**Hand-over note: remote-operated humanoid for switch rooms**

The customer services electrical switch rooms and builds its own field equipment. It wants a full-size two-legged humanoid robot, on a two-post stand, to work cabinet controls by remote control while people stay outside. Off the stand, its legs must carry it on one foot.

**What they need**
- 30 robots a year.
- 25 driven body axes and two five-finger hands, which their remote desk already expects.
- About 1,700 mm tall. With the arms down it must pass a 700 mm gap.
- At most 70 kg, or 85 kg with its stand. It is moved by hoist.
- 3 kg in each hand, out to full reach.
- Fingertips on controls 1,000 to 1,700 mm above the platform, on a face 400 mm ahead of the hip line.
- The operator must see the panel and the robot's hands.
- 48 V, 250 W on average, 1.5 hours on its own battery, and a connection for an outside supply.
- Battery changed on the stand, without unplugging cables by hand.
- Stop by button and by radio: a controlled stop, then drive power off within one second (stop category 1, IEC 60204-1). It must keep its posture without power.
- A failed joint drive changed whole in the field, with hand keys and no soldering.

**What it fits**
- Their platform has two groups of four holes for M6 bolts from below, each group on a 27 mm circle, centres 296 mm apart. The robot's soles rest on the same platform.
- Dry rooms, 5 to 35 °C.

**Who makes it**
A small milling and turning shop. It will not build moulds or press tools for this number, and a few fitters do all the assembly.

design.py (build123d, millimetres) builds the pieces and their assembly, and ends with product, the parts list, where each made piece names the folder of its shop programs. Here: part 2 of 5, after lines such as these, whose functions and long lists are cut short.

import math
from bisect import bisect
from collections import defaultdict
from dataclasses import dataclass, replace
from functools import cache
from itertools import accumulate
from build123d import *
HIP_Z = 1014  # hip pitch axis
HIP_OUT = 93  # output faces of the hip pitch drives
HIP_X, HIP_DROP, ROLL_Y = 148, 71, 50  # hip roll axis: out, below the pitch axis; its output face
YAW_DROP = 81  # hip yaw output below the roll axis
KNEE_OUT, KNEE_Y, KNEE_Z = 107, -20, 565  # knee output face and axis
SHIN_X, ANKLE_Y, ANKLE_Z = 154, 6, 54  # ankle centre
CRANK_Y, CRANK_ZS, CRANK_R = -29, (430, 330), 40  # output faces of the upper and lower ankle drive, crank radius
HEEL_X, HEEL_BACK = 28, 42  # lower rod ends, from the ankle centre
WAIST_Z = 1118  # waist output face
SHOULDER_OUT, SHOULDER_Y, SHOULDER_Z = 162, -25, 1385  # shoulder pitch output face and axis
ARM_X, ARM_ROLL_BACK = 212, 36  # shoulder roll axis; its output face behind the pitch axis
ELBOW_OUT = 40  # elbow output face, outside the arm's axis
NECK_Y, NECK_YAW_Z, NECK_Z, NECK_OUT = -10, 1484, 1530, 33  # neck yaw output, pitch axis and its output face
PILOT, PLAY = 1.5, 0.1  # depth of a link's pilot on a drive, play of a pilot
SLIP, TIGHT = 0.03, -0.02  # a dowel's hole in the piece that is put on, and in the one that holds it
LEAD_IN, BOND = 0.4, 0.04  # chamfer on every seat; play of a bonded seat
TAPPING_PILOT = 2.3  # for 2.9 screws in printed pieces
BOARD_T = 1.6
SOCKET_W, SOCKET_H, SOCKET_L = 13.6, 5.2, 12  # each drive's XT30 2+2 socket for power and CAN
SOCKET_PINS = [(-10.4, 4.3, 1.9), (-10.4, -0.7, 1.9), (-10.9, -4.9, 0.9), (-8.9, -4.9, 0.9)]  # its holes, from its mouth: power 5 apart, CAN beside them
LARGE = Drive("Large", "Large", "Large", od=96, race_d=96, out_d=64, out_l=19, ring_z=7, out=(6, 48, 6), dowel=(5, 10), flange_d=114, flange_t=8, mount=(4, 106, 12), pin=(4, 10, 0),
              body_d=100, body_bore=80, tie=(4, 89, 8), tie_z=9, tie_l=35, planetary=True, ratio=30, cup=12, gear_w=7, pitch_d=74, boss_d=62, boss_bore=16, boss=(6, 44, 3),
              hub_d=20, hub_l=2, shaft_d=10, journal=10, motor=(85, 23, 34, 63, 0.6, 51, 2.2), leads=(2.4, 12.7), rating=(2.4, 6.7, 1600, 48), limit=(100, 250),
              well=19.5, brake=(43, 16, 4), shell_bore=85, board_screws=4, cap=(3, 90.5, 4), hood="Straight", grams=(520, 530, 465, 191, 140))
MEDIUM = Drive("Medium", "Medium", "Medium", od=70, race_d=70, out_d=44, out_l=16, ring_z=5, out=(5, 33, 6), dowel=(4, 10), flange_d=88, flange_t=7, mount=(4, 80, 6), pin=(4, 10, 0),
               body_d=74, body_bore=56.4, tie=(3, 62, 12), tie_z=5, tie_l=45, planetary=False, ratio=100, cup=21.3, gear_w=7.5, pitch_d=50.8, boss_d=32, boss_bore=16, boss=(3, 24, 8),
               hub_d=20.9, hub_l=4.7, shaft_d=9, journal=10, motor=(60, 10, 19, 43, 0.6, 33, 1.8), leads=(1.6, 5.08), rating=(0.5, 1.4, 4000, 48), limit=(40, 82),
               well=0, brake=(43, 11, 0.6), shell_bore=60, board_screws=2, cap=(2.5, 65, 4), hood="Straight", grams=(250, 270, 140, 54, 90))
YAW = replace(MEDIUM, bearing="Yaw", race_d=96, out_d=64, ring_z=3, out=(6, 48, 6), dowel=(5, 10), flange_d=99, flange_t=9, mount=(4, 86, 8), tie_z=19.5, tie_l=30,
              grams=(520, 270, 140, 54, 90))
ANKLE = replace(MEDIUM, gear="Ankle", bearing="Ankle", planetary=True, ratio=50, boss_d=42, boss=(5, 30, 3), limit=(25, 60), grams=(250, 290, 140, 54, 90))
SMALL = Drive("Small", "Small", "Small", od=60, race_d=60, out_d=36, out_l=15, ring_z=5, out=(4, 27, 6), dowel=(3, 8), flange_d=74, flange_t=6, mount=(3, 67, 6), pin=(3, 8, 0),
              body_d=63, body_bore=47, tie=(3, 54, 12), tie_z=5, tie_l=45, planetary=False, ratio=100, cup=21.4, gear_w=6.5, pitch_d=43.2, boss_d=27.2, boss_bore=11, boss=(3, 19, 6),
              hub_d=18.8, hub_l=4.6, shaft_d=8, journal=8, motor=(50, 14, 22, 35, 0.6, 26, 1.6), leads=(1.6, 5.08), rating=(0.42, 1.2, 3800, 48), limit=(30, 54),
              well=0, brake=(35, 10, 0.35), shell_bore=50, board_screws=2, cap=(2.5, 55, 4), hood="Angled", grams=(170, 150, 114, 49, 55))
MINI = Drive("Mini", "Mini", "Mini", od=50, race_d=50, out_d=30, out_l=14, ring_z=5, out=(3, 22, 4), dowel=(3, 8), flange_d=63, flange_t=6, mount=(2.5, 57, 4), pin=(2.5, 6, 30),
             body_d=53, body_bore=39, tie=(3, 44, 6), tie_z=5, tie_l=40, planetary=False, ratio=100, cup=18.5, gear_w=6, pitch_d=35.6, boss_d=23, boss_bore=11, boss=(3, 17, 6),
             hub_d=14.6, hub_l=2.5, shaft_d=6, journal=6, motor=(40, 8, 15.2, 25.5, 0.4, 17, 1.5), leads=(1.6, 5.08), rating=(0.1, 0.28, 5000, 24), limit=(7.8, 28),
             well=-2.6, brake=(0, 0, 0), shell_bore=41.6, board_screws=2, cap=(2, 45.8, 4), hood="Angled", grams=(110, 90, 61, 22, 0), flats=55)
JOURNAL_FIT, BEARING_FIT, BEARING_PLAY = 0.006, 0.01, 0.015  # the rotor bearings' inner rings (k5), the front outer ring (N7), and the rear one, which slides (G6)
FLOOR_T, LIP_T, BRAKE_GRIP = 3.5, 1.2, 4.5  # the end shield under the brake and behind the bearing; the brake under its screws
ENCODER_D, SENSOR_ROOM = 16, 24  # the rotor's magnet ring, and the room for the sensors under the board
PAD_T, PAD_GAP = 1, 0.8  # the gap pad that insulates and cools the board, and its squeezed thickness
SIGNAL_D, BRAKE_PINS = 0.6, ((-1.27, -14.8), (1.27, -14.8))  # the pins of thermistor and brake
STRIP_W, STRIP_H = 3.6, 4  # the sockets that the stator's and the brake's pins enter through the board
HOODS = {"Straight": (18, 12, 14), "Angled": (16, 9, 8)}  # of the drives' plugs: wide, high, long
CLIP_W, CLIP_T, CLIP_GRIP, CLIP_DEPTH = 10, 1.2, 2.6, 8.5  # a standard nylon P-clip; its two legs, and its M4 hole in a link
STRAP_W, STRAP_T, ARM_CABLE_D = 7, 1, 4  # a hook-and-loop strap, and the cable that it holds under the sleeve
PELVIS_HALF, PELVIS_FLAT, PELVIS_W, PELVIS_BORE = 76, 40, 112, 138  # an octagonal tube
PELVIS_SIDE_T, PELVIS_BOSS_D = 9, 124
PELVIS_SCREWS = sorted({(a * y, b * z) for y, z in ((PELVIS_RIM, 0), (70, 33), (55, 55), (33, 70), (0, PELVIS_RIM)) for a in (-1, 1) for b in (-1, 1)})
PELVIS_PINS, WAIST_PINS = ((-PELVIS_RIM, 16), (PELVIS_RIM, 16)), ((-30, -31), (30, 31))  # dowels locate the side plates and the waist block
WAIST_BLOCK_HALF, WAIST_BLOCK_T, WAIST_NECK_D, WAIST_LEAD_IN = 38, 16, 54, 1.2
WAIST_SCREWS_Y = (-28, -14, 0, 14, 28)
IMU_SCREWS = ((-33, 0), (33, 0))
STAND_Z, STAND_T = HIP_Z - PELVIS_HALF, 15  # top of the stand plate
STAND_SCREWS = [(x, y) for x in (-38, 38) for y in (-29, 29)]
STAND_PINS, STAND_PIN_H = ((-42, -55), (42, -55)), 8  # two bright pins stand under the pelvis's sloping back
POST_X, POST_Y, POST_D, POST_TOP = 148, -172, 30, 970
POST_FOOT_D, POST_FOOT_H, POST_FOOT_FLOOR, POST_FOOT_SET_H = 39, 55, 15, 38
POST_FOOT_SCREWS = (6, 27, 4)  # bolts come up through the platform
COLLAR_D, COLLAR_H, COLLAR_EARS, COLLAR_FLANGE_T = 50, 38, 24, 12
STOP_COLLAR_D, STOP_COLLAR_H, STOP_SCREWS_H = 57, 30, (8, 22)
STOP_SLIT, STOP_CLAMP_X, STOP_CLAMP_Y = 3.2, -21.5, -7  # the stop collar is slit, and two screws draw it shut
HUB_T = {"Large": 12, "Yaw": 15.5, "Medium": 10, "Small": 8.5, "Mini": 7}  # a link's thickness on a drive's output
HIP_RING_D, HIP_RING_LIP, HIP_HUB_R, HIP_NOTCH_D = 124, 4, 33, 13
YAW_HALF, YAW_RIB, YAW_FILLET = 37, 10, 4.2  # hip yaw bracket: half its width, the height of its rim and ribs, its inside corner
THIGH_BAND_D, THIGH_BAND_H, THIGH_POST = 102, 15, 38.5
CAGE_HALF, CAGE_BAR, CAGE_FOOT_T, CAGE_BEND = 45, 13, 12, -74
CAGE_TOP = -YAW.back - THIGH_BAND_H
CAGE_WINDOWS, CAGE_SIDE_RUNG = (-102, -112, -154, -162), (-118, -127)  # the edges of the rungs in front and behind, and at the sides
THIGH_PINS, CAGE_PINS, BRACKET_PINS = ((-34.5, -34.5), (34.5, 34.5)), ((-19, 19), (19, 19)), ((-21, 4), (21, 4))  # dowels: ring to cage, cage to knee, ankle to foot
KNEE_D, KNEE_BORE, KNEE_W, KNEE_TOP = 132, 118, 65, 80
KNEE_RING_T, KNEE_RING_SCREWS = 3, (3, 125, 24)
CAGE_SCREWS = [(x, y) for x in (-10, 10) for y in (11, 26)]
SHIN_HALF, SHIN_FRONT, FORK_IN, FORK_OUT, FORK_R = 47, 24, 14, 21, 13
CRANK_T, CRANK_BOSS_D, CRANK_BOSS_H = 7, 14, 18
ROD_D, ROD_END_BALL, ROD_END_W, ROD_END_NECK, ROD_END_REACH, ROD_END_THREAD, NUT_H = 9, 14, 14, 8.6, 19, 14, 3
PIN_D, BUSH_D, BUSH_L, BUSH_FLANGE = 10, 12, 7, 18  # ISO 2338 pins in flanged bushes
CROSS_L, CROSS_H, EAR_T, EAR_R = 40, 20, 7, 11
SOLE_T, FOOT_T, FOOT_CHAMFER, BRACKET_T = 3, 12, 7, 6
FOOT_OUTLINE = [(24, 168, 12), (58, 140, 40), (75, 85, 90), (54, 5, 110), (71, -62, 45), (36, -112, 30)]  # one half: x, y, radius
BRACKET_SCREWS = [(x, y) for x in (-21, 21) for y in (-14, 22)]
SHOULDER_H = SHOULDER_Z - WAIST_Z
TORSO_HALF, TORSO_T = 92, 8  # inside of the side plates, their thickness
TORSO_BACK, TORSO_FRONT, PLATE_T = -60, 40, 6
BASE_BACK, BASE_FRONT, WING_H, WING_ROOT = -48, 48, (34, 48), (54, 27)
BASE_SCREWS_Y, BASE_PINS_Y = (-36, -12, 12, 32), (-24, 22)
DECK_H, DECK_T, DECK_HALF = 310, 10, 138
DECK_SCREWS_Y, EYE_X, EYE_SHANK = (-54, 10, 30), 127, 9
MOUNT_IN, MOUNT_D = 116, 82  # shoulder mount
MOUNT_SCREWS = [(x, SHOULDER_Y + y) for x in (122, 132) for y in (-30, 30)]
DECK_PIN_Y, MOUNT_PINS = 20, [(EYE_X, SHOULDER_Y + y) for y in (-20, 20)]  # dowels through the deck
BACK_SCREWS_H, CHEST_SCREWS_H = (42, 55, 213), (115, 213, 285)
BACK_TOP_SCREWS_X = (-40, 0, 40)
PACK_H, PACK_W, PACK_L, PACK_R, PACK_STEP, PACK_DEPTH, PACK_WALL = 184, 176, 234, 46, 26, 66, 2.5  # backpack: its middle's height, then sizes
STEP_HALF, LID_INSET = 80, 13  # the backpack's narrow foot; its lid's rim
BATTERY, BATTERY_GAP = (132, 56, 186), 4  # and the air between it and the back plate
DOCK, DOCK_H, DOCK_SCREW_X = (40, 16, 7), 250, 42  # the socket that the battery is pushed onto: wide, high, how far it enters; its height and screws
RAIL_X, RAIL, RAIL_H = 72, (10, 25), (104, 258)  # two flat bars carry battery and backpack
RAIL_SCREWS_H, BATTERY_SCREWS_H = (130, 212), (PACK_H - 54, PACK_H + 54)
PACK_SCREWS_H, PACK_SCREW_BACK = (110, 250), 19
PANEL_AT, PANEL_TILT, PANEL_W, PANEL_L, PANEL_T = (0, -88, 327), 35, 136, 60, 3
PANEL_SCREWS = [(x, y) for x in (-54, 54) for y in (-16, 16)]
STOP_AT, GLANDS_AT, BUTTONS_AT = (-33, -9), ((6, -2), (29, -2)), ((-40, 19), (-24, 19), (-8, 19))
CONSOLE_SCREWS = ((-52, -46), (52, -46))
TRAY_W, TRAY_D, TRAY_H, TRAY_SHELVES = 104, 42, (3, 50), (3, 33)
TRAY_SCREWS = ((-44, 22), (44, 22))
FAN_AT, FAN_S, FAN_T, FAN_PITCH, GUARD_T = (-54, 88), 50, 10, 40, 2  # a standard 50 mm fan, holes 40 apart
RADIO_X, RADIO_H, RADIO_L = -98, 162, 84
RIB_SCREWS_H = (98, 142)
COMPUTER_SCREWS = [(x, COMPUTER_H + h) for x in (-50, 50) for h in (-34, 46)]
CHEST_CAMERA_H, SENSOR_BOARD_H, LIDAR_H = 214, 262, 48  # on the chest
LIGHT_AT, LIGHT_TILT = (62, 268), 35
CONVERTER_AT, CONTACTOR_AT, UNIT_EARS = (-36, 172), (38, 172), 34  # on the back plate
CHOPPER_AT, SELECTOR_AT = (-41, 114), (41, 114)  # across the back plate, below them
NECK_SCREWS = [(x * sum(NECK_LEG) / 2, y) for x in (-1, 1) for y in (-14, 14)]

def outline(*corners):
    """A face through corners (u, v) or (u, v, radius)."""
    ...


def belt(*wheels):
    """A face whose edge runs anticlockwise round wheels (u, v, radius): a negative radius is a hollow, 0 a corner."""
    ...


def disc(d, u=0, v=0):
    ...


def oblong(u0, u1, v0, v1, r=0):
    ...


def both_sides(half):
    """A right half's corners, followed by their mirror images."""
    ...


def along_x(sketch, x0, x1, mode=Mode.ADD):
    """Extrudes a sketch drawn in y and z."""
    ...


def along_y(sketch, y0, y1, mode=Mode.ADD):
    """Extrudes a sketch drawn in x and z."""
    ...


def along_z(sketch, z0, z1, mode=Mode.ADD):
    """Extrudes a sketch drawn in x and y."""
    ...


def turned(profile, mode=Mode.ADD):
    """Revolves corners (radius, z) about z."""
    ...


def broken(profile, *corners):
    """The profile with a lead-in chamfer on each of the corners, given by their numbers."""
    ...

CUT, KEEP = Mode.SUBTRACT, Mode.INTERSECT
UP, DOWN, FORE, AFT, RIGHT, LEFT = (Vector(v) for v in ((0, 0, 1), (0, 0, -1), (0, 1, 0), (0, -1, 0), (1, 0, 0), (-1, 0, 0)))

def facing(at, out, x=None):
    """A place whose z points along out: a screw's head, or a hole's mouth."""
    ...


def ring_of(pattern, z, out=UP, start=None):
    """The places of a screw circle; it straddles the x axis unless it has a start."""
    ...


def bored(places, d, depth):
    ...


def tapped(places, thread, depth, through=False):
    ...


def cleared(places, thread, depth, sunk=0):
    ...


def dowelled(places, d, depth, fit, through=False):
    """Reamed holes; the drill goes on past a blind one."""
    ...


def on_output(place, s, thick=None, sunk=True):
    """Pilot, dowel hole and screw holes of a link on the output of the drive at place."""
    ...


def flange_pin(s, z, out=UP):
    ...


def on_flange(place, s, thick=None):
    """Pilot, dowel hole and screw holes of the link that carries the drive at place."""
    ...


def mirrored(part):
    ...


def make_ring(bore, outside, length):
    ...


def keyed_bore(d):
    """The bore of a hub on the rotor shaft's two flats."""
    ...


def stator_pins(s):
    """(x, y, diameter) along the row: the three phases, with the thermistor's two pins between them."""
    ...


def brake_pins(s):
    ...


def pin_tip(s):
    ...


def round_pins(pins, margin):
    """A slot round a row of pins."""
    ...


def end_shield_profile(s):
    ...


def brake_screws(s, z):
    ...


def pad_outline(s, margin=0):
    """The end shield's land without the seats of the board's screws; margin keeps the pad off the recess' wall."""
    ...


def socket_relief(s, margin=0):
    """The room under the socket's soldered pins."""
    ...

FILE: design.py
def make_end_shield(s):
    """Carries the rear bearing, the brake and the driver board, whose heat it takes through the gap pad."""
    land = s.board_z - s.shield_z
    with BuildPart() as shield:
        turned(end_shield_profile(s))
        along_x(oblong(-SOCKET_W / 2 - 0.5, SOCKET_W / 2 + 0.5, s.board_z + BOARD_T - 0.4, s.cap_z), s.well_d / 2, s.od, CUT)
        along_z(pad_outline(s), s.board_z - PAD_GAP, s.board_z, CUT)
        along_z(socket_relief(s), s.board_z - 2.4, s.board_z, CUT)
        along_z(round_pins(stator_pins(s), 1), s.shield_z, s.board_z, CUT)
        cleared(ring_of(s.cap, s.cap_z), s.cap[0], s.cap_z - s.shield_z - 2)
        tapped(ring_of(s.board, s.board_z), 2, min(land, 4.4), through=land < 5)
        if s.brake[0]:
            tapped(brake_screws(s, s.floor), 2.5, FLOOR_T, through=True)
    return shield.part


def make_gap_pad(s):
    """Open under the sensors, the socket and the pins."""
    x, y, d = stator_pins(s)[0]
    with BuildPart() as pad:
        along_z(pad_outline(s, 0.3), 0, PAD_T)
        along_z(disc(SENSOR_ROOM), 0, PAD_T, CUT)
        along_z(oblong(0, s.od, -SOCKET_W / 2, SOCKET_W / 2), 0, PAD_T, CUT)
        along_z(oblong(-s.od, x + d / 2 + 0.4, -y - d / 2 - 0.4, y + d / 2 + 0.4, 0.8), 0, PAD_T, CUT)
        if s.brake[0]:
            along_z(oblong(-2.4, 2.4, BRAKE_PINS[0][1] - 1.2, 0, 0.8), 0, PAD_T, CUT)
    return pad.part


def make_brake(s):
    """Magnet body, armature, cover and pins of the spring-applied friction brake; its springs lie undrawn in it"""
    d, length, _ = s.brake
    hub, room = s.journal / 2 + 2.3, d / 2 - 6.5
    with BuildPart() as brake:
        turned([(hub, 0), (d / 2 - 0.3, 0), (d / 2, 0.3), (d / 2, length), (hub, length), (hub, length - 1), (room, length - 1), (room, 7), (hub, 7)])
        cleared(brake_screws(s, length), 2.5, length, length - BRAKE_GRIP)
        for x, y, pin in brake_pins(s):
            along_z(disc(pin, x, y), length, pin_tip(s) - s.floor)
    return brake.part


def make_brake_disc(s):
    """The lined disc, or the pack of them, floats on the shaft's flats."""
    d, length, _ = s.brake
    hub, rim = s.journal / 2 + 2, d / 2 - 6.8
    with BuildPart() as plate:
        turned([(0, 1), (hub, 1), (hub, 7.1), (rim, 7.1), (rim, length - 1.1), (hub, length - 1.1), (hub, length), (0, length)])
        along_z(keyed_bore(s.journal + BOND), 0, length, CUT)
    return plate.part


def make_encoder_ring(bore):
    """A ten-pole ring on a steel hub: its field is strong at its rim, and nil at the output's magnet in its middle."""
    return make_ring(bore - JOURNAL_FIT, ENCODER_D, 2)


def board_holes(s):
    """(x, y, diameter) for the pins of stator, brake and socket."""
    return [(x, y, d + 0.5) for x, y, d in stator_pins(s) + brake_pins(s)] + [(s.od / 2 + x, y, d) for x, y, d in SOCKET_PINS]


def make_driver_board(s):
    with BuildPart() as board:
        along_z(disc(s.board_d), 0, BOARD_T)
        bored(ring_of(s.board, BOARD_T), 2.2, BOARD_T)
        for x, y, d in board_holes(s):
            along_z(disc(d, x, y), 0, BOARD_T, CUT)
    return board.part


def make_pin_socket(pins):
    """A bottom-entry strip along y, on z = 0; a funnel leads each pin into its sprung contact."""
    (_, end, _), *_ = pins
    with BuildPart() as strip:
        along_z(oblong(-STRIP_W / 2, STRIP_W / 2, -abs(end) - STRIP_W / 2, abs(end) + STRIP_W / 2), 0, STRIP_H)
        with Locations(Rot(180, 0, 0)):
            for _, y, d in pins:
                with Locations((0, y, 0)):
                    CounterSinkHole(d / 2, d / 2 + 0.3, STRIP_H, 60)
    return strip.part


def keyed_nose(wall):
    """The section of a drive's socket, or of the plug's nose inside its wall."""
    w, low, high = SOCKET_W / 2 - wall, wall, SOCKET_H - wall
    return outline((-w, low), (w, low), (w, high - 1.5), (w - 1.5, high), (-w, high))


def make_drive_socket():
    """Its mouth faces +x, at the origin; its pins go through the board."""
    with BuildPart() as socket:
        along_x(keyed_nose(0), -SOCKET_L, 0)
        along_x(keyed_nose(0.7), -6, 0, CUT)
        for x, y, d in SOCKET_PINS:
            along_z(disc(d - 0.2, x, y), -BOARD_T - 0.8, 0)
    return socket.part


def make_drive_plug(hood):
    """In its socket's axes. The hood grips the cables and covers the splice between the trunk and the plug's short tails."""
    w, h, length = HOODS[hood]
    with BuildPart() as plug:
        along_x(keyed_nose(0.7), -6, 0.3)
        along_x(oblong(-w / 2, w / 2, (SOCKET_H - h) / 2, (SOCKET_H + h) / 2, 3), 0.3, length)
    return plug.part


def make_cable_strap(drum, cable):
    """Round a drive's drum and the cable that lies on it toward +x."""
    with BuildPart() as strap:
        for grown, mode in ((STRAP_T, Mode.ADD), (0, CUT)):
            along_z(belt((0, 0, drum / 2 + grown), ((drum + cable) / 2, 0, cable / 2 + grown)), -STRAP_W / 2, STRAP_W / 2, mode)
    return strap.part


def cap_profile(s):
    spigot = s.shell_bore / 2 - 0.05
    return broken([(0, s.length), (0, s.cap_z - 0.3), (spigot, s.cap_z - 0.3), (spigot, s.cap_z), (s.od / 2, s.cap_z), (s.od / 2, s.length)], 5)


def make_drive_cap(s):
    with BuildPart() as cap:
        turned(cap_profile(s))
        cleared(ring_of(s.cap, s.length), s.cap[0], 2)
    return cap.part


# ======== Where the drives sit in their links: output face, way to the cap, way to the socket ========

def slanted(angle, toward):
    """Up, leant by angle toward a level direction."""
    return UP * math.cos(math.radians(angle)) + toward * math.sin(math.radians(angle))


def drive_at(at, cap, socket, side=1):
    at, cap, socket = (Vector(side * Vector(v).X, Vector(v).Y, Vector(v).Z) for v in (at, cap, socket))
    return facing(at, cap, socket)


def left_pin(seat, s):
    """A second dowel hole, in a link that is turned round to serve on the left."""
    dowelled([Rot(0, 0, 180) * drive_at(*seat, -1) * flange_pin(s, s.face)], s.pin[0], s.flange_t, SLIP, through=True)


HIP_PITCH = (HIP_OUT, 0, 0), LEFT, slanted(60, AFT)  # from the pelvis' middle
HIP_ROLL = (0, ROLL_Y, 0), AFT, UP  # from where the roll and yaw axes meet
HIP_YAW = (0, 0, 0), DOWN, AFT
KNEE = (KNEE_OUT - HIP_X, 0, 0), RIGHT, slanted(30, FORE)  # from the knee's middle
CRANKS = [((0, CRANK_Y - ANKLE_Y, z - ANKLE_Z), FORE, way) for z, way in zip(CRANK_ZS, (LEFT, RIGHT))]  # from the ankle
WAIST = (0, 0, 0), UP, RIGHT
SHOULDER_PITCH = (0, 0, 0), LEFT, slanted(150, AFT)
SHOULDER_ROLL = (0, -ARM_ROLL_BACK, 0), FORE, UP  # from where the shoulder's axes meet
ARM_YAW = (0, 0, 0), DOWN, LEFT
ARM_YAW_OUTPUT = (0, 0, 0), DOWN, AFT
ELBOW = (ELBOW_OUT, 0, 0), LEFT, DOWN  # from the elbow's middle
FOREARM_ROLL = (0, 0, 0), UP, LEFT
NECK_YAW = (0, 0, 0), DOWN, AFT
NECK_PITCH = (NECK_OUT, 0, 0), LEFT, AFT  # from the neck's middle
THIGH_L = HIP_Z - HIP_DROP - YAW_DROP - KNEE_Z  # from the yaw output to the knee

# Cable clips of the right side, in their links: the screw, the way out of the face, the way from the loop to the screw
WING_SLOPE = Vector(TORSO_HALF - WING_ROOT[0], 0, WING_H[0] - WING_ROOT[1]).normalized()
CAGE_SLOPE = Vector(CAGE_HALF - KNEE_W / 2, 0, CAGE_BEND + THIGH_L - KNEE_TOP).normalized()
WING_CLIP = Vector(WING_ROOT[0], -24, WING_ROOT[1]) + WING_SLOPE * 26, FORE.cross(WING_SLOPE), WING_SLOPE
CAGE_CLIP = Vector(KNEE_W / 2, 30, KNEE_TOP - THIGH_L) + CAGE_SLOPE * CAGE_FOOT_T / 2, FORE.cross(CAGE_SLOPE), FORE
SHIN_CLIP = (KNEE_OUT - HUB_T["Large"] - SHIN_X, 2, 452), LEFT, FORE
THIGH_CLIP = (0, -THIGH_BAND_D / 2, CAGE_TOP + THIGH_BAND_H / 2), AFT, LEFT
PELVIS_CLIP = ((PELVIS_W + PELVIS_SIDE_T) / 2, -PELVIS_HALF, -9), AFT, UP
FLANK_CLIP = (TORSO_HALF, -10, 142), LEFT, FORE
SHOULDER_CLIP = (TORSO_HALF + TORSO_T, 34, 256), RIGHT, FORE


# ======== Stand ========

def collar_screws(z, out):
    return [facing((side * POST_X + x, POST_Y + y, z), out) for side in (-1, 1) for x, y in flange_ears()]


def flange_ears():
    return [(a * COLLAR_EARS, b * COLLAR_EARS) for a in (-1, 1) for b in (-1, 1)]


def make_stand_plate():
    with BuildPart() as plate:
        along_z(outline(*both_sides([(170, -208, 8), (192, -186, 8), (192, -150, 12), (118, -103, 15), (50, -84, 25), (50, 40, 10)])), -STAND_T, 0)
        along_z(outline(*both_sides([(74, -192, 6.5), (26, -112, 6.5)])), -STAND_T, 0, CUT)
        bored([Pos(side * POST_X, POST_Y, 0) for side in (-1, 1)], POST_D + 0.2, STAND_T)
        tapped(collar_screws(0, UP), 6, STAND_T, through=True)
        cleared([Pos(x, y, 0) for x, y in STAND_SCREWS], 6, STAND_T)
        dowelled([Pos(x, y, 0) for x, y in STAND_PINS], PIN_D, STAND_T, TIGHT, through=True)
    return plate.part


def make_post():
    with BuildPart() as post:
        along_z(disc(POST_D), 0, POST_TOP - POST_FOOT_FLOOR)
        tapped([Pos(0, 0, POST_TOP - POST_FOOT_FLOOR), facing((0, 0, 0), DOWN)], 8, 18)
    return post.part


def post_foot_profile():
    bore = POST_D / 2 + 0.05
    return broken([(7.25, 0), (POST_FOOT_D / 2, 0), (POST_FOOT_D / 2, POST_FOOT_H - 2.5), (POST_FOOT_D / 2 - 2.5, POST_FOOT_H), (bore, POST_FOOT_H), (bore, POST_FOOT_FLOOR),
                   (4.5, POST_FOOT_FLOOR), (4.5, 9), (7.25, 9)], 1, 4)


def make_post_foot():
    with BuildPart() as foot:
        turned(post_foot_profile())
        tapped(ring_of(POST_FOOT_SCREWS, 0, DOWN), POST_FOOT_SCREWS[0], 9)
        tapped([facing((-POST_FOOT_D / 2, 0, POST_FOOT_SET_H), LEFT)], 5, POST_FOOT_D / 2, through=True)
    return foot.part


def make_post_flange():
    """Hangs under the stand plate, whose underside is z = 0."""
    half = COLLAR_EARS + 7
    with BuildPart() as flange:
        along_z(oblong(-half, half, -half, half, 7), -COLLAR_FLANGE_T, 0)
        along_z(disc(COLLAR_D), -COLLAR_H, -COLLAR_FLANGE_T)
        along_z(disc(POST_D + 0.1), -COLLAR_H, 0, CUT)
        cleared([Pos(x, y, 0) for x, y in flange_ears()], 6, COLLAR_FLANGE_T)
        tapped([facing((0, -COLLAR_D / 2, -25), AFT)], 8, COLLAR_D / 2, through=True)
    return flange.part


def stop_collar_profile():
    return broken([(POST_D / 2 + 0.05, 0), (STOP_COLLAR_D / 2, 0), (STOP_COLLAR_D / 2, STOP_COLLAR_H), (POST_D / 2 + 0.05, STOP_COLLAR_H)], 0, 1, 2, 3)


def clamp_screws(y):
    return [facing((STOP_CLAMP_X, y, h), AFT) for h in STOP_SCREWS_H]


def make_stop_collar():
    r = STOP_COLLAR_D / 2
    with BuildPart() as collar:
        turned(stop_collar_profile())
        along_z(oblong(-r, 0, -STOP_SLIT / 2, STOP_SLIT / 2), 0, STOP_COLLAR_H, CUT)
        tapped([facing((0, -r, h), AFT) for h in STOP_SCREWS_H], 6, r, through=True)
        cleared(clamp_screws(-r), 4, r, r + STOP_CLAMP_Y)
        tapped(clamp_screws(STOP_SLIT / 2), 4, 9)
    return collar.part


# ======== Pelvis: from the middle of the hip pitch axis ========

def pelvis_corners(tab=0):
    a, b = PELVIS_HALF, PELVIS_FLAT
    return both_sides([(b, -a, 8), (a, -b, 8), (a, b, 8), *([(b, a, 7), (b, a + tab, 3)] if tab else [(b, a, 8)])])


def pelvis_screws(x, out):
    return [facing((x, y, z), out) for y, z in PELVIS_SCREWS]


def pelvis_pins(x, out):
    return [facing((x, y, z), out) for y, z in PELVIS_PINS]


def waist_pins(z):
    return [Pos(x, y, z) for x, y in WAIST_PINS]


def waist_screws(x, out):
    return [facing((x, y, PELVIS_HALF + WAIST_BLOCK_T / 2), out) for y in WAIST_SCREWS_Y]


def make_pelvis_frame():
    half = PELVIS_W / 2
    with BuildPart() as frame:
        along_x(outline(*pelvis_corners()), -half, half)
        along_x(disc(PELVIS_BORE), -half, half, CUT)
        along_y(oblong(-45, 45, -50, 52, 14), -PELVIS_HALF, PELVIS_HALF, CUT)
        along_z(oblong(-42, 42, -24, 24, 9), 0, PELVIS_HALF, CUT)
        tapped(pelvis_screws(half, RIGHT) + pelvis_screws(-half, LEFT), 4, 8.2)
        dowelled(pelvis_pins(half, RIGHT) + pelvis_pins(-half, LEFT), 4, 6, TIGHT)
        dowelled(waist_pins(PELVIS_HALF), 6, 8, TIGHT)
        tapped([facing((x, y, -PELVIS_HALF), DOWN) for x, y in STAND_SCREWS], 6, 18, through=True)
    return frame.part


def make_pelvis_side():
    inside, outside, flange = PELVIS_W / 2, PELVIS_W / 2 + PELVIS_SIDE_T, HIP_OUT - LARGE.face
    with BuildPart() as side:
        along_x(outline(*pelvis_corners(WAIST_BLOCK_T)), inside, outside)
        along_x(disc(PELVIS_BOSS_D), outside, HIP_OUT - LARGE.front)
        along_x(disc(LARGE.flange_d + 1), inside, flange, CUT)
        on_flange(drive_at(*HIP_PITCH), LARGE)
        left_pin(HIP_PITCH, LARGE)
        dowelled(pelvis_pins(outside, RIGHT), 4, PELVIS_SIDE_T, SLIP, through=True)
        cleared(pelvis_screws(outside, RIGHT) + waist_screws(outside, RIGHT), 4, PELVIS_SIDE_T)
        tapped([drive_at(*PELVIS_CLIP), Rot(0, 0, 180) * drive_at(*PELVIS_CLIP, -1)], 4, CLIP_DEPTH)
    return side.part


def make_waist_block():
    """Its chamfered ends go down between the side plates' tabs with play, onto two dowels."""
    half, top = (PELVIS_W - PLAY) / 2, WAIST_Z - HIP_Z
    with BuildPart() as block:
        along_z(oblong(-half, half, -WAIST_BLOCK_HALF, WAIST_BLOCK_HALF), PELVIS_HALF, PELVIS_HALF + WAIST_BLOCK_T)
        chamfer(block.edges().group_by(Axis.Z)[0], WAIST_LEAD_IN)
        along_z(disc(WAIST_NECK_D), PELVIS_HALF + WAIST_BLOCK_T, top + PILOT)
        along_z(disc(45), PELVIS_HALF, top - HUB_T["Medium"], CUT)
        on_output(Pos(0, 0, top) * drive_at(*WAIST), MEDIUM)
        tapped(waist_screws(half, RIGHT) + waist_screws(-half, LEFT), 4, 9)
        dowelled(waist_pins(PELVIS_HALF + WAIST_BLOCK_T), 6, WAIST_BLOCK_T, SLIP, through=True)
        tapped([facing((x, y, PELVIS_HALF), DOWN) for x, y in IMU_SCREWS], 3, 7)
    return block.part


def make_inertial_unit():
    with BuildPart() as unit:
        along_z(oblong(-38, 38, -11, 11, 3), -4, 0)
        along_z(oblong(-22, 22, -11, 11), -13, -4)
        cleared([Pos(x, y, 0) for x, y in IMU_SCREWS], 3, 4)
    return unit.part


# ======== Legs ========

@cache
def make_right_hip_bracket():
    """From the hip pitch output to the ring that carries the roll drive."""
    s, inside, outside = LARGE, HIP_OUT - PILOT, HIP_OUT + HUB_T["Large"]
    back, front = ROLL_Y - s.face - HIP_RING_LIP, ROLL_Y - s.front + HIP_RING_LIP
    with BuildPart() as bracket:
        along_x(belt((0, 0, HIP_HUB_R), (front, -HIP_HUB_R, 0), (front, 32, 0), (back, 32, 0)), inside, outside)
        along_y(belt((HIP_X, -HIP_DROP, HIP_RING_D / 2), (outside, 32, 0), (inside, 32, 0), (inside, -HIP_HUB_R, 0)), back, front)
        along_x(outline((back, 32), (front, 22), (front, 32)), inside, HIP_X, CUT)
        along_y(disc(s.flange_d + 0.6, HIP_X, -HIP_DROP), back, ROLL_Y - s.face, CUT)
        along_y(disc(s.flange_d + 1, HIP_X, -HIP_DROP), ROLL_Y - s.front, front, CUT)
        for angle in map(math.radians, range(-135, 76, 30)):  # the front lip is notched at the screws
            along_y(disc(HIP_NOTCH_D, HIP_X + (HIP_RING_D / 2 - 3) * math.cos(angle), (HIP_RING_D / 2 - 3) * math.sin(angle) - HIP_DROP), ROLL_Y - s.front, front, CUT)
        on_output(drive_at(*HIP_PITCH), s)
        on_flange(Pos(HIP_X, 0, -HIP_DROP) * drive_at(*HIP_ROLL), s)
    return bracket.part


def make_left_hip_bracket():
    return mirrored(make_right_hip_bracket())


def make_hip_yaw_bracket():
    """From the roll output, down and under that drive, to the yaw output. A rim round the screws runs on into two ribs."""
    near, web, a = ROLL_Y - PILOT, ROLL_Y + HUB_T["Large"], YAW_HALF
    far, low, high = web + YAW_RIB, -YAW_DROP - PILOT, HUB_T["Yaw"] - YAW_DROP
    with BuildPart() as bracket:
        along_y(belt((0, 0, a), (-a, low, 0), (a, low, 0)), -a, far)
        along_z(outline((-a, far), (-a, -a, a), (a, -a, a), (a, far)), low, a, KEEP)
        along_x(outline((-a, high), (near, high, YAW_FILLET), (near, a), (-a, a)), -a, a, CUT)
        along_y(belt((0, 0, a - 6), (-13, high + 12, 8.5), (13, high + 12, 8.5)), web, far, CUT)
        on_output(drive_at(*HIP_ROLL), LARGE)
        on_output(Pos(0, 0, -YAW_DROP) * drive_at(*HIP_YAW), YAW)
    return bracket.part


def thigh_posts(z):
    return [Pos(a * THIGH_POST, b * THIGH_POST, z) for a in (-1, 1) for b in (-1, 1)]


def make_thigh_ring():
    """Carries the hip yaw drive; from that drive's output face."""
    top, r, yaw = -YAW.back, THIGH_BAND_D / 2, drive_at(*HIP_YAW)
    polar = lambda radius, angle: (radius * math.cos(math.radians(angle)), radius * math.sin(math.radians(angle)))
    wheels = [wheel for a in range(45, 360, 90)
              for wheel in ((*polar(r + 8.6, a - 15), -8.5), (*polar(THIGH_POST * math.sqrt(2), a), 6.5), (*polar(r + 8.6, a + 15), -8.5), (0, 0, r))]
    with BuildPart() as ring:
        along_z(belt(*wheels), CAGE_TOP, top)
        along_z(disc(YAW.body_d + PLAY), CAGE_TOP, top, CUT)
        tapped([yaw * p for p in ring_of(YAW.mount, YAW.back, DOWN)], YAW.mount[0], THIGH_BAND_H, through=True)
        dowelled([yaw * flange_pin(YAW, YAW.back, DOWN)], YAW.pin[0], THIGH_BAND_H, SLIP, through=True)
        cleared(thigh_posts(top), 5, THIGH_BAND_H, 5.5)
        dowelled([facing((x, y, CAGE_TOP), DOWN) for x, y in THIGH_PINS], 3, 5, SLIP)
        tapped([drive_at(*THIGH_CLIP)], 4, CLIP_DEPTH)
    return ring.part


def make_thigh_cage():
    """Four tapering posts and their rungs: what the front and the side outline leave of a block."""
    top, low, a, bar, r = CAGE_TOP, KNEE_TOP - THIGH_L, CAGE_HALF, CAGE_BAR, 6.5
    bend, foot, half, rear = CAGE_BEND, low + CAGE_FOOT_T, KNEE_W / 2, 0
    (first, second, third, fourth), (upper, lower) = CAGE_WINDOWS, CAGE_SIDE_RUNG
    side_x = lambda z: a - bar + (half - a) * (bend - z) / (bend - low)
    back_y = lambda z: -a + bar + (rear + a) * (bend - z) / (bend - low)
    with BuildPart() as cage:
        along_y(outline(*both_sides([(half, low), (a, bend, 60), (a, top)])), -a, a)
        along_x(outline((rear, low), (a, low), (a, top), (-a, top), (-a, bend, 60)), -a, a, KEEP)
        along_y(outline(*both_sides([(side_x(first), first, r), (a - bar, bend, 60), (a - bar, top + 1)])), -a, a, CUT)
        for z0, z1 in ((third, second), (foot, fourth)):
            along_y(outline(*both_sides([(side_x(z0), z0, r), (side_x(z1), z1, r)])), -a, a, CUT)
        along_x(outline((back_y(upper), upper, r), (a - bar, upper, r), (a - bar, top + 1), (bar - a, top + 1), (bar - a, bend, 40)), -a, a, CUT)
        along_x(outline((back_y(foot), foot, r), (a - bar, foot, r), (a - bar, lower, r), (back_y(lower), lower, r)), -a, a, CUT)
        tapped(thigh_posts(top), 5, 12)
        dowelled([Pos(x, y, top) for x, y in THIGH_PINS], 3, 4, TIGHT)
        cleared([Pos(x, y, foot) for x, y in CAGE_SCREWS], 6, CAGE_FOOT_T)
        dowelled([facing((x, y, low), DOWN) for x, y in CAGE_PINS], 6, 8.5, SLIP)
        tapped([drive_at(*CAGE_CLIP, side) for side in (-1, 1)], 4, CLIP_DEPTH)
    return cage.part


def knee_ring_places(side=1):
    return drive_at((KNEE_OUT - HIP_X + LARGE.front + KNEE_W, 0, 0), RIGHT, UP, side)


@cache
def make_right_knee_housing():
    """A drum round the knee drive, with a flat front and a seat for the cage; from the knee's middle."""
    inside = KNEE_OUT - HIP_X + LARGE.front
    outside, r, front = inside + KNEE_W, KNEE_D / 2, CAGE_HALF - KNEE_Y
    with BuildPart() as housing:
        along_x(belt((0, 0, r), (front + 1, 30, 0), (front, KNEE_TOP, 0), (-KNEE_Y, KNEE_TOP, 0), (-8, KNEE_TOP + 10, -22)), inside, outside)
        along_x(disc(KNEE_BORE), inside + LARGE.flange_t, outside, CUT)
        for k in range(8):
            angle = math.radians(120 + 22.5 * k)
            along_x(disc(13, (r + 3) * math.cos(angle), (r + 3) * math.sin(angle)), inside, inside + 12, CUT)
        for x0, x1 in ((inside, inside + 8), (outside - 8, outside)):
            along_x(outline((front - 5, 40, 4.5), (front - 5, KNEE_TOP - 6, 4.5), (14, KNEE_TOP - 6, 3.2)), x0, x1, CUT)
        on_flange(drive_at(*KNEE), LARGE)
        tapped([knee_ring_places() * p for p in ring_of(KNEE_RING_SCREWS, 0)], 3, 6.5)
        tapped([Pos(x, y - KNEE_Y, KNEE_TOP) for x, y in CAGE_SCREWS], 6, 14.5)
        dowelled([Pos(x, y - KNEE_Y, KNEE_TOP) for x, y in CAGE_PINS], 6, 8, TIGHT)
    return housing.part


def make_left_knee_housing():
    return mirrored(make_right_knee_housing())


def make_knee_ring():
    with BuildPart() as ring:
        along_z(disc(KNEE_D), 0, KNEE_RING_T)
        along_z(disc(LARGE.od + 5), 0, KNEE_RING_T, CUT)
        cleared(ring_of(KNEE_RING_SCREWS, KNEE_RING_T), 3, KNEE_RING_T)
    return ring.part


@cache
def make_right_shin():
    """From the ankle centre: the fork, a pierced taper, two drive pockets and the arm to the knee's output."""
    upper, lower = (z - ANKLE_Z for z in CRANK_ZS)
    knee_y, knee_z, back, front = KNEE_Y - ANKLE_Y, KNEE_Z - ANKLE_Z, CRANK_Y + ANKLE.front - ANKLE_Y, SHIN_FRONT - ANKLE_Y
    face, out, a = KNEE_OUT + PILOT - SHIN_X, KNEE_OUT - HUB_T["Large"] - SHIN_X, SHIN_HALF
    with BuildPart() as shin:
        along_y(outline((FORK_OUT, -FORK_R), (FORK_OUT, 70, 300), (33, lower - 60, 40), (a, lower - 28, 30), (a, upper + a, a), (face, upper + a, 7), (face, knee_z + 40),
                        (out, knee_z + 40), (out, upper + 50, 30), (-a, upper + 14, 30), (-a, lower - 28, 30), (-33, lower - 60, 40), (-FORK_OUT, 70, 300), (-FORK_OUT, -FORK_R)), -70, front)
        along_x(belt((0, 0, FORK_R), (front, 70, 0), (front, upper + 70, 0), (knee_y, knee_z, 37), (back - 40, upper + 50, -40), (back, lower - 52, 0), (-FORK_R - 1, 50, 0)), out, a, KEEP)
        along_y(outline(*both_sides([(FORK_IN, -FORK_R), (FORK_IN, 40, 6.5)])), back, front, CUT)
        along_y(outline(*both_sides([(19.5, 164, 6.5), (26, lower - 54, 6.5)])), back, front, CUT)
        along_y(outline(*both_sides([(18, 134, 6.5), (18.5, 155, 6.5)])), back, front, CUT)
        along_y(outline(*both_sides([(13, 56, 6.5), (17, 126, 6.5)])), 2, front, CUT)
        for at, way, socket in CRANKS:
            along_y(disc(ANKLE.flange_d + 1, 0, at[2]), back + ANKLE.flange_t, front, CUT)
            on_flange(drive_at(at, way, socket), ANKLE)
        middle = (back + front) / 2
        for x0, x1 in ((a - 6, a), (-a, 6 - a)):
            along_x(oblong(back + 6, front - 6, lower + 25, upper - 25, 4.5), x0, x1, CUT)
        for z in (upper, lower):
            bored([facing((a, middle, z), RIGHT), facing((-a - 6, middle, z), LEFT)], 11, 12)
        bored([facing((way.X * (a - 6), middle, (upper + lower) / 2), way) for way in (RIGHT, LEFT)], 9, 8)
        for z in (70, 100, 144, 176, 204):
            along_x(disc(10.5, 3 - z / 40, z), -a, a, CUT)
        along_x(disc(BUSH_D), -a, a, CUT)
        on_output(Pos(HIP_X - SHIN_X, knee_y, knee_z) * drive_at(*KNEE), LARGE)
        tapped([drive_at(*SHIN_CLIP)], 4, CLIP_DEPTH)
    return shin.part


def make_left_shin():
    return mirrored(make_right_shin())


def make_crank():
    """On an ankle drive's output face, in that drive's axes."""
    with BuildPart() as crank:
        along_z(belt((0, 0, 24), (CRANK_R, 0, CRANK_BOSS_D / 2 + 1)), -CRANK_T, PILOT)
        along_z(disc(CRANK_BOSS_D, CRANK_R), -CRANK_BOSS_H, -CRANK_T)
        on_output(Location(), ANKLE, CRANK_T, sunk=False)
        tapped([Pos(CRANK_R, 0, PILOT)], 6, CRANK_BOSS_H + PILOT, through=True)
    return crank.part


def rod_balls(k, side=1):
    """Centres of the lower and the upper ball of the long (0) or short (1) rod, from the ankle."""
    at, _, way = CRANKS[k]
    return Vector(side * way.X * HEEL_X, -HEEL_BACK, 0), Vector(side * way.X * CRANK_R, at[1] - CRANK_BOSS_H - ROD_END_W / 2, at[2])


def rod_l(k):
    low, high = rod_balls(k)
    return round((high - low).length - 2 * (ROD_END_REACH + NUT_H))


def make_pushrod(k):
    with BuildPart() as rod:
        along_z(disc(ROD_D), 0, rod_l(k))
        tapped([Pos(0, 0, rod_l(k)), facing((0, 0, 0), DOWN)], 6, 14)
    return rod.part


def make_ankle_cross():
    half = FORK_IN - 1.1
    with BuildPart() as cross:
        along_x(oblong(-CROSS_L / 2, CROSS_L / 2, -CROSS_H / 2, CROSS_H / 2), -half, half)
        along_z(outline(*both_sides([(9, -CROSS_L / 2), (half, -10), (half, 10), (9, CROSS_L / 2)])), -CROSS_H, CROSS_H, KEEP)
        along_x(disc(PIN_D - 0.02), -half, half, CUT)
        along_y(disc(PIN_D - 0.02), -CROSS_L / 2, CROSS_L / 2, CUT)
    return cross.part

def make_ankle_bracket():
    """Two ears for the roll pins; the rear one runs back to carry the heel shaft. From the ankle."""
    low, ear = SOLE_T + FOOT_T - ANKLE_Z, CROSS_L / 2 + 1.1
    top = low + BRACKET_T
    with BuildPart() as bracket:
        along_x(outline((-40, low), (ear + EAR_T + 6, low), (ear + EAR_T, -12), (ear + EAR_T, EAR_R), (ear, EAR_R), (ear, top, 4.5), (-ear, top, 4.5), (-ear, EAR_R),
                        (-HEEL_BACK - 10, EAR_R, 9), (-HEEL_BACK - 10, -9, 6), (-40, top, 4.5)), -EAR_R, EAR_R)
        along_y(outline((-EAR_R, low), (EAR_R, low), (EAR_R, EAR_R, EAR_R - 1), (-EAR_R, EAR_R, EAR_R - 1)), -60, 60, KEEP)
        along_z(oblong(-28, 28, -21, 29, 6), low, top)
        along_y(disc(BUSH_D), -60, 60, CUT)
        along_x(disc(PIN_D, -HEEL_BACK), -EAR_R, EAR_R, CUT)
        cleared([Pos(x, y, top) for x, y in BRACKET_SCREWS], 5, BRACKET_T)
        dowelled([Pos(x, y, top) for x, y in BRACKET_PINS], 5, BRACKET_T, SLIP, through=True)
    return bracket.part


def heel_shaft_profile():
    half, r = HEEL_X - ROD_END_W / 2, PIN_D / 2 + 0.015
    return broken([(0, -half), (r, -half), (r, half), (0, half)], 1, 2)


def make_heel_shaft():
    half = HEEL_X - ROD_END_W / 2
    with BuildPart() as shaft:
        turned(heel_shaft_profile())
        tapped([Pos(0, 0, half), facing((0, 0, -half), DOWN)], 6, 12.5)
    return shaft.part


def foot_outline():
    return outline(*both_sides(FOOT_OUTLINE[::-1]))


def make_foot_plate():
    """From the point of its underside below the ankle."""
    with BuildPart() as foot:
        along_z(foot_outline(), 0, FOOT_T)
        chamfer(foot.edges().group_by(Axis.Z)[-1], FOOT_CHAMFER)
        for side in (-1, 1):
            for corners in ([(4, 42), (46, 42), (54, 92), (4, 92)], [(4, 99), (53, 99), (44, 134), (4, 158)], [(4, -32), (48, -32), (52, -62), (28, -96), (4, -96)]):
                along_z(outline(*[(side * x, y, 6.5) for x, y in corners]), 0, FOOT_T - 4, CUT)  # pockets above the sole
        tapped([Pos(x, y, FOOT_T) for x, y in BRACKET_SCREWS], 5, FOOT_T, through=True)
        dowelled([Pos(x, y, FOOT_T) for x, y in BRACKET_PINS], 5, FOOT_T, TIGHT, through=True)
    return foot.part


def make_sole():
    with BuildPart() as sole:
        along_z(foot_outline(), 0, SOLE_T)
    return sole.part


# ======== Torso: from the waist's output face ========

SIDE_X = TORSO_HALF + TORSO_T / 2
WING_SCREW_H = sum(WING_H) / 2
FAN_SCREWS = [(FAN_AT[0] + a * FAN_PITCH / 2, FAN_AT[1] + b * FAN_PITCH / 2) for a in (1, -1) for b in (-1, 1)]
RADIO_SCREWS = [(RADIO_X + 3, RADIO_H + h) for h in (-36, 36)]
PACK_Y = TORSO_BACK - PLATE_T
CHEST_Y = TORSO_FRONT + PLATE_T
RAIL_SCREWS, BATTERY_SCREWS = ([(side * RAIL_X, h) for side in (-1, 1) for h in heights] for heights in (RAIL_SCREWS_H, BATTERY_SCREWS_H))
RAIL_OUT = RAIL_X + RAIL[0] / 2


def on_back(points, y, out=AFT):
    return [facing((x, y, h), out) for x, h in points]


def base_pins(side, x=TORSO_HALF):
    return [facing((side * x, y, WING_SCREW_H), RIGHT * side) for y in BASE_PINS_Y]


def make_torso_base():
    with BuildPart() as base:
        along_y(outline(*both_sides([(52, MEDIUM.front), (*WING_ROOT, 8.5), (TORSO_HALF, WING_H[0]), (TORSO_HALF, WING_H[1]), (68, WING_H[1]), (48, 34, 8.5)])), BASE_BACK, BASE_FRONT)
        along_z(disc(MEDIUM.flange_d + 1), MEDIUM.face, WING_H[1], CUT)
        on_flange(drive_at(*WAIST), MEDIUM)
        tapped([facing((side * TORSO_HALF, y, WING_SCREW_H), RIGHT * side) for side in (-1, 1) for y in BASE_SCREWS_Y], 4, 9.5)
        dowelled(base_pins(-1) + base_pins(1), 4, 6, TIGHT)
        tapped(on_back(TRAY_SCREWS, BASE_BACK) + on_back(TRAY_SCREWS, BASE_FRONT, FORE), 4, 8.5)
        tapped([drive_at(*WING_CLIP, side) for side in (-1, 1)], 4, CLIP_DEPTH)
    return base.part


def make_torso_side():
    """From its inner face."""
    b, f, r = TORSO_BACK, TORSO_FRONT, 6.5
    with BuildPart() as side:
        along_x(outline((b, WING_H[0]), (f, WING_H[0], 4), (f, 50, 4), (22, 70, r), (22, 100, r), (f, 106), (f, 124), (22, 130, r), (22, 190, r), (f, 204), (f, DECK_H), (b - 6, DECK_H, 4),
                        (b - 6, 240, 8), (b, 228, r), (b, 204), (-22, 190, r), (-22, 118, r), (-41, 115, 4), (-41, 63, r), (b, 62)), 0, TORSO_T)
        along_x(disc(SMALL.od + 5, SHOULDER_Y, SHOULDER_H), 0, TORSO_T, CUT)
        for window in ((-12, 12, 58, 92), (-12, 12, 108, 134), (-12, 12, 150, 196), (16, 28, 226, 278), (-40, 6, 208, 226)):
            along_x(oblong(*window, 4.5), 0, TORSO_T, CUT)
        cleared([facing((TORSO_T, y, WING_SCREW_H), RIGHT) for y in BASE_SCREWS_Y], 4, TORSO_T)
        dowelled(base_pins(1, TORSO_T), 4, TORSO_T, SLIP, through=True)
        dowelled([Pos(TORSO_T / 2, DECK_PIN_Y, DECK_H)], 4, 6, TIGHT)
        tapped([facing((TORSO_T, y, h), RIGHT) for y, h in (*FAN_SCREWS[:2], FLANK_CLIP[0][1:], SHOULDER_CLIP[0][1:])], 4, TORSO_T, through=True)
        tapped([facing((TORSO_T, 16, h), RIGHT) for h in RIB_SCREWS_H], 3, TORSO_T, through=True)
        tapped([Pos(TORSO_T / 2, y, DECK_H) for y in DECK_SCREWS_Y], 4, 7.5)
        tapped(on_back([(TORSO_T / 2, h) for h in BACK_SCREWS_H], b) + on_back([(TORSO_T / 2, h) for h in CHEST_SCREWS_H], f, FORE), 4, 7.5)
    return side.part


def deck_screws(h):
    return [Pos(side * SIDE_X, y, h) for side in (-1, 1) for y in DECK_SCREWS_Y]


def mount_screws(h):
    return [Pos(side * x, y, h) for side in (-1, 1) for x, y in MOUNT_SCREWS]


DECK_EDGE_SCREWS = [(x, DECK_H + DECK_T / 2) for x in BACK_TOP_SCREWS_X]


def make_deck():
    top = DECK_H + DECK_T
    with BuildPart() as deck:
        along_z(outline(*both_sides([(DECK_HALF, TORSO_BACK, 2), (DECK_HALF, 12, 6), (116, 14, 8.5), (102, TORSO_FRONT, 4)])), DECK_H, top)
        along_z(disc(MINI.od + 7, 0, NECK_Y), DECK_H, top, CUT)
        for side in (-1, 1):
            along_z(oblong(*sorted((side * 48, side * 84)), -30, 26, 8.5), DECK_H, top, CUT)
        cleared(deck_screws(top), 4, DECK_T)
        cleared(mount_screws(top), 5, DECK_T)
        dowelled([Pos(side * SIDE_X, DECK_PIN_Y, top) for side in (-1, 1)], 4, DECK_T, SLIP, through=True)
        dowelled([Pos(side * x, y, top) for side in (-1, 1) for x, y in MOUNT_PINS], 4, DECK_T, TIGHT, through=True)
        cleared([Pos(x, NECK_Y + y, top) for x, y in NECK_SCREWS], 4, DECK_T)
        tapped([Pos(side * EYE_X, SHOULDER_Y, top) for side in (-1, 1)], 6, DECK_T, through=True)
        tapped([Pos(x, y, top) for x, y in CONSOLE_SCREWS], 4, DECK_T, through=True)
        tapped(on_back(DECK_EDGE_SCREWS, TORSO_BACK) + on_back(DECK_EDGE_SCREWS, TORSO_FRONT, FORE), 4, 7.5)
    return deck.part


BACK_SCREWS = [(side * SIDE_X, h) for side in (-1, 1) for h in BACK_SCREWS_H] + DECK_EDGE_SCREWS
CHEST_SCREWS = [(side * SIDE_X, h) for side in (-1, 1) for h in CHEST_SCREWS_H] + DECK_EDGE_SCREWS
UNIT_SCREWS = [(x, h + ear) for x, h in (CONVERTER_AT, CONTACTOR_AT) for ear in (-UNIT_EARS, UNIT_EARS)]
UNIT_SCREWS += [(x + ear, h) for x, h in (CHOPPER_AT, SELECTOR_AT) for ear in (-UNIT_EARS, UNIT_EARS)] + [(side * DOCK_SCREW_X, DOCK_H) for side in (-1, 1)]


def make_back_plate():
    edge, r = TORSO_HALF + TORSO_T + 1, 6.5
    with BuildPart() as plate:
        along_y(outline(*both_sides([(56, 53, r), (62, WING_H[0], 3), (edge - 1, WING_H[0], 2), (edge - 1, 222, 2), (56, 226, 12), (52, DECK_H + DECK_T, 3)])), PACK_Y, TORSO_BACK)
        for window in ((-66, -6, 62, 94), (6, 66, 62, 94), (-34, 34, 228, 300), (-12, 12, 134, 216)):
            along_y(oblong(*window, r), PACK_Y, TORSO_BACK, CUT)
        cleared(on_back(BACK_SCREWS + RAIL_SCREWS, PACK_Y), 4, PLATE_T)
        tapped(on_back(UNIT_SCREWS, PACK_Y), 4, PLATE_T, through=True)
        tapped(on_back(RADIO_SCREWS, PACK_Y), 3, PLATE_T, through=True)
    return plate.part


def light_screws(side):
    x, h = LIGHT_AT
    return [(side * (x + k * math.cos(math.radians(LIGHT_TILT))), h + k * math.sin(math.radians(LIGHT_TILT))) for k in (-18, 18)]


CHEST_UNIT_SCREWS = [(0, SENSOR_BOARD_H + h) for h in (-22, 22)] + light_screws(-1) + light_screws(1)


def make_chest_plate():
    edge, r = TORSO_HALF + TORSO_T, 6.5
    with BuildPart() as plate:
        along_y(outline(*both_sides([(60, 98, 4), (edge, 108, 2), (edge, 122, 2), (66, 134, r), (66, 194, r), (edge, 206, 2), (edge, 294, 2), (54, 298, r), (48, DECK_H + DECK_T, 3)])), TORSO_FRONT, CHEST_Y)
        for window in ((-40, 40, 114, 196), (-88, -36, 212, 246), (36, 88, 212, 246), (-32, -10, 232, 300), (10, 32, 232, 300)):
            along_y(oblong(*window, r), TORSO_FRONT, CHEST_Y, CUT)
        cleared(on_back(CHEST_SCREWS + COMPUTER_SCREWS, TORSO_FRONT), 4, PLATE_T)
        cleared(on_back(CHEST_UNIT_SCREWS, TORSO_FRONT) + camera_screws(TORSO_FRONT, CHEST_CAMERA_H), 3, PLATE_T)
    return plate.part


def make_shoulder_mount():
    """Hangs under the deck's end; from the shoulder pitch output face."""
    inside, top = MOUNT_IN - SHOULDER_OUT, DECK_H - SHOULDER_H
    with BuildPart() as mount:
        along_x(belt((0, 0, MOUNT_D / 2), (35, top, 0), (-35, top, 0)), inside, -SMALL.front)
        along_x(disc(SMALL.flange_d + 1), inside, -SMALL.face, CUT)
        along_y(outline((inside - 1, -MOUNT_D), (-24, -MOUNT_D), (-24, 22, 12), (inside - 1, 22)), -MOUNT_D, MOUNT_D, CUT)
        on_flange(drive_at(*SHOULDER_PITCH), SMALL)
        left_pin(SHOULDER_PITCH, SMALL)
        dowelled([Pos(x - SHOULDER_OUT, y - SHOULDER_Y, top) for x, y in MOUNT_PINS], 4, 6.5, SLIP)
        tapped([Pos(x - SHOULDER_OUT, y - SHOULDER_Y, top) for x, y in MOUNT_SCREWS], 5, 11.5)
    return mount.part


def make_battery_rail():
    """From the middle of its section."""
    w, d = RAIL
    with BuildPart() as rail:
        along_z(oblong(-w / 2, w / 2, -d / 2, d / 2), *RAIL_H)
        tapped(on_back([(0, h) for h in RAIL_SCREWS_H], d / 2, FORE) + on_back([(0, h) for h in BATTERY_SCREWS_H], -d / 2), 4, 7.5)
        tapped([facing((w / 2, d / 2 - PACK_SCREW_BACK, h), RIGHT) for h in PACK_SCREWS_H], 3, w, through=True)
    return rail.part


def make_battery():
    """Four ears at the seam of its case lie on the rails, and its contacts in a recess that faces the back plate; from that plate."""
    w, d, h = BATTERY
    with BuildPart() as pack:
        along_y(oblong(-w / 2, w / 2, -h / 2, h / 2, 8), -BATTERY_GAP - d, -BATTERY_GAP)
        for z in BATTERY_SCREWS_H:
            along_y(oblong(0.3 - RAIL_OUT, RAIL_OUT - 0.3, z - PACK_H - 7, z - PACK_H + 7, 3), -RAIL[1] - 4, -RAIL[1])
        cleared(on_back([(x, z - PACK_H) for x, z in BATTERY_SCREWS], -RAIL[1] - 4), 4, 4)
        along_y(Pos(0, DOCK_H - PACK_H) * dock_outline(0.2), -BATTERY_GAP - DOCK[2], -BATTERY_GAP, CUT)
    return pack.part


def dock_outline(play=0):
    """One corner is cut off, so that the battery fits one way only."""
    w, h = DOCK[0] / 2 + play, DOCK[1] / 2 + play
    return outline((-w, -h, 2), (w, -h, 2), (w, h - 6), (w - 6, h), (-w, h, 2))


def make_battery_socket():
    """Its flange lies on the back plate's inner face, at y = 0; its tapered nose finds the battery's recess."""
    tip = -PLATE_T - BATTERY_GAP - DOCK[2]
    with BuildPart() as socket:
        along_y(dock_outline(), tip, 10)
        chamfer(socket.edges().group_by(Axis.Y)[0], 1.5)
        along_y(oblong(-DOCK_SCREW_X - 6, DOCK_SCREW_X + 6, -7, 7, 3), 0, 4)
        cleared(on_back([(side * DOCK_SCREW_X, 0) for side in (-1, 1)], 0), 4, 4)
    return socket.part


def pack_screws(base=0):
    return [facing((side * STEP_HALF, -PACK_SCREW_BACK, h - base), RIGHT * side) for side in (-1, 1) for h in PACK_SCREWS_H]


def pack_outline(inset):
    return oblong(inset - PACK_W / 2, PACK_W / 2 - inset, inset - PACK_L / 2, PACK_L / 2 - inset, PACK_R - inset)


def pack_loft(steps, mode=Mode.ADD):
    """Through the backpack's outline at each (depth, inset)."""
    loft([Plane.XZ.offset(depth) * pack_outline(inset) for depth, inset in steps], ruled=True, mode=mode)


def make_backpack():
    """From the middle of its face on the back plate."""
    t, deep = PACK_WALL, PACK_DEPTH
    with BuildPart() as shell:
        along_y(oblong(-STEP_HALF, STEP_HALF, -103, 101, 25), -PACK_STEP, 0)
        pack_loft([(PACK_STEP, 2), (PACK_STEP + 3, 0), (deep - 20, 0), (deep - 9, 3.5), (deep, LID_INSET - 2)])
        pack_loft([(PACK_STEP + t, 2 + t), (PACK_STEP + 4, t), (deep - 20, t), (deep - 10, 3.5 + t), (deep - 2 * t, LID_INSET - 2)], CUT)
        along_y(oblong(t - STEP_HALF, STEP_HALF - t, t - 103, 101 - t, 25 - t), -PACK_STEP - t, 0, CUT)
        along_y(pack_outline(LID_INSET), -deep, t - deep, CUT)
        along_y(pack_outline(LID_INSET + 4), t - deep, 2 * t - deep, CUT)
        for x, y, z in (seat.position for seat in pack_screws(PACK_H)):
            along_x(disc(8, y, z), *sorted((x, math.copysign(RAIL_OUT, x))))
        cleared(pack_screws(PACK_H), 3, STEP_HALF - RAIL_OUT)
    return shell.part


def make_backpack_lid():
    t, deep, inset = PACK_WALL, PACK_DEPTH, LID_INSET + 0.3
    with BuildPart() as lid:
        pack_loft([(deep - t, inset), (deep, inset), (deep + 3, inset + 6), (deep + 5, inset + 20)])
        pack_loft([(deep - t, inset + 5), (deep + 0.5, inset + 8), (deep + 2.5, inset + 21)], CUT)
        for x in (-35, 0, 35):
            along_y(oblong(x - 1, x + 1, -80, 80), -deep - 3, t - deep)  # ribs
        for z in (-60, -20, 20, 60):
            along_y(oblong(-66, 66, z - 1, z + 1), -deep - 3, t - deep)
    return lid.part


PANEL = Pos(PANEL_AT) * Rot(PANEL_TILT, 0, 0)  # the power plate's underside, on the console


def panel_outline(inset=0):
    return oblong(inset - PANEL_W / 2, PANEL_W / 2 - inset, inset - PANEL_L / 2, PANEL_L / 2 - inset, 20 - inset)


def make_console():
    """Carries the power plate over the backpack; the leads leave it over the deck."""
    top, low = DECK_H + DECK_T, PACK_H + PACK_L / 2 + 1
    with BuildPart() as console:
        extrude(PANEL * panel_outline(1), -60, dir=PANEL.z_axis.direction)
        extrude(PANEL * panel_outline(3.5), -60, dir=PANEL.z_axis.direction, mode=CUT)
        for x, y in PANEL_SCREWS:
            extrude(PANEL * oblong(*sorted((x - math.copysign(4, x), math.copysign(62, x))), y - 4.5, y + 4.5), -9, dir=PANEL.z_axis.direction)
        along_x(outline((-130, low), (PACK_Y - 5, low), (PACK_Y - 5, top), (-40, top), (-40, 380), (-130, 380)), -PANEL_W, PANEL_W, KEEP)
        for x, y in CONSOLE_SCREWS:
            along_z(oblong(*sorted((math.copysign(44, x), math.copysign(66, x))), PACK_Y - 2, y + 7, 2), top, top + 4)
        along_y(oblong(-16, 16, top - 1, top + 12, 3), -66, -30, CUT)
        along_x(outline((-108, low + 3, 1.5), (-84, low + 3, 1.5), (-84, low + 15, 1.5), (-108, low + 5.5, 1)), -PANEL_W, -50, CUT)  # the window at the stop button
        bored([PANEL * Pos(x, y) for x, y in PANEL_SCREWS], TAPPING_PILOT, 9)
        cleared([Pos(x, y, top + 4) for x, y in CONSOLE_SCREWS], 4, 4)
        bored([Pos(x, y, top + 30) for x, y in CONSOLE_SCREWS], 8, 26)
    return console.part


STOP_HOLE, GLAND_HOLE, BUTTON_HOLE = 16.2, 16.2, 8.2


def make_power_plate():
    with BuildPart() as plate:
        along_z(panel_outline(), 0, PANEL_T)
        for d, places in ((STOP_HOLE, [STOP_AT]), (GLAND_HOLE, GLANDS_AT), (BUTTON_HOLE, BUTTONS_AT), (3.4, PANEL_SCREWS)):
            bored([Pos(x, y, PANEL_T) for x, y in places], d, PANEL_T)
    return plate.part


def make_panel_part(d, head_d, head_h, deep, bore=0):
    """A button or gland: its head on z = 0, its threaded body below."""
    with BuildPart() as part:
        turned([(bore / 2, -deep), (d / 2, -deep), (d / 2, 0), (head_d / 2, 0), (head_d / 2, 0.7 * head_h), (0.42 * head_d, head_h), (bore / 2, head_h)])
    return part.part


def tray_board(k):
    """Where the lower (0) or upper (1) board lies."""
    return Pos(0, BASE_BACK - TRAY_D / 2 - 2, TRAY_SHELVES[k] + 4)
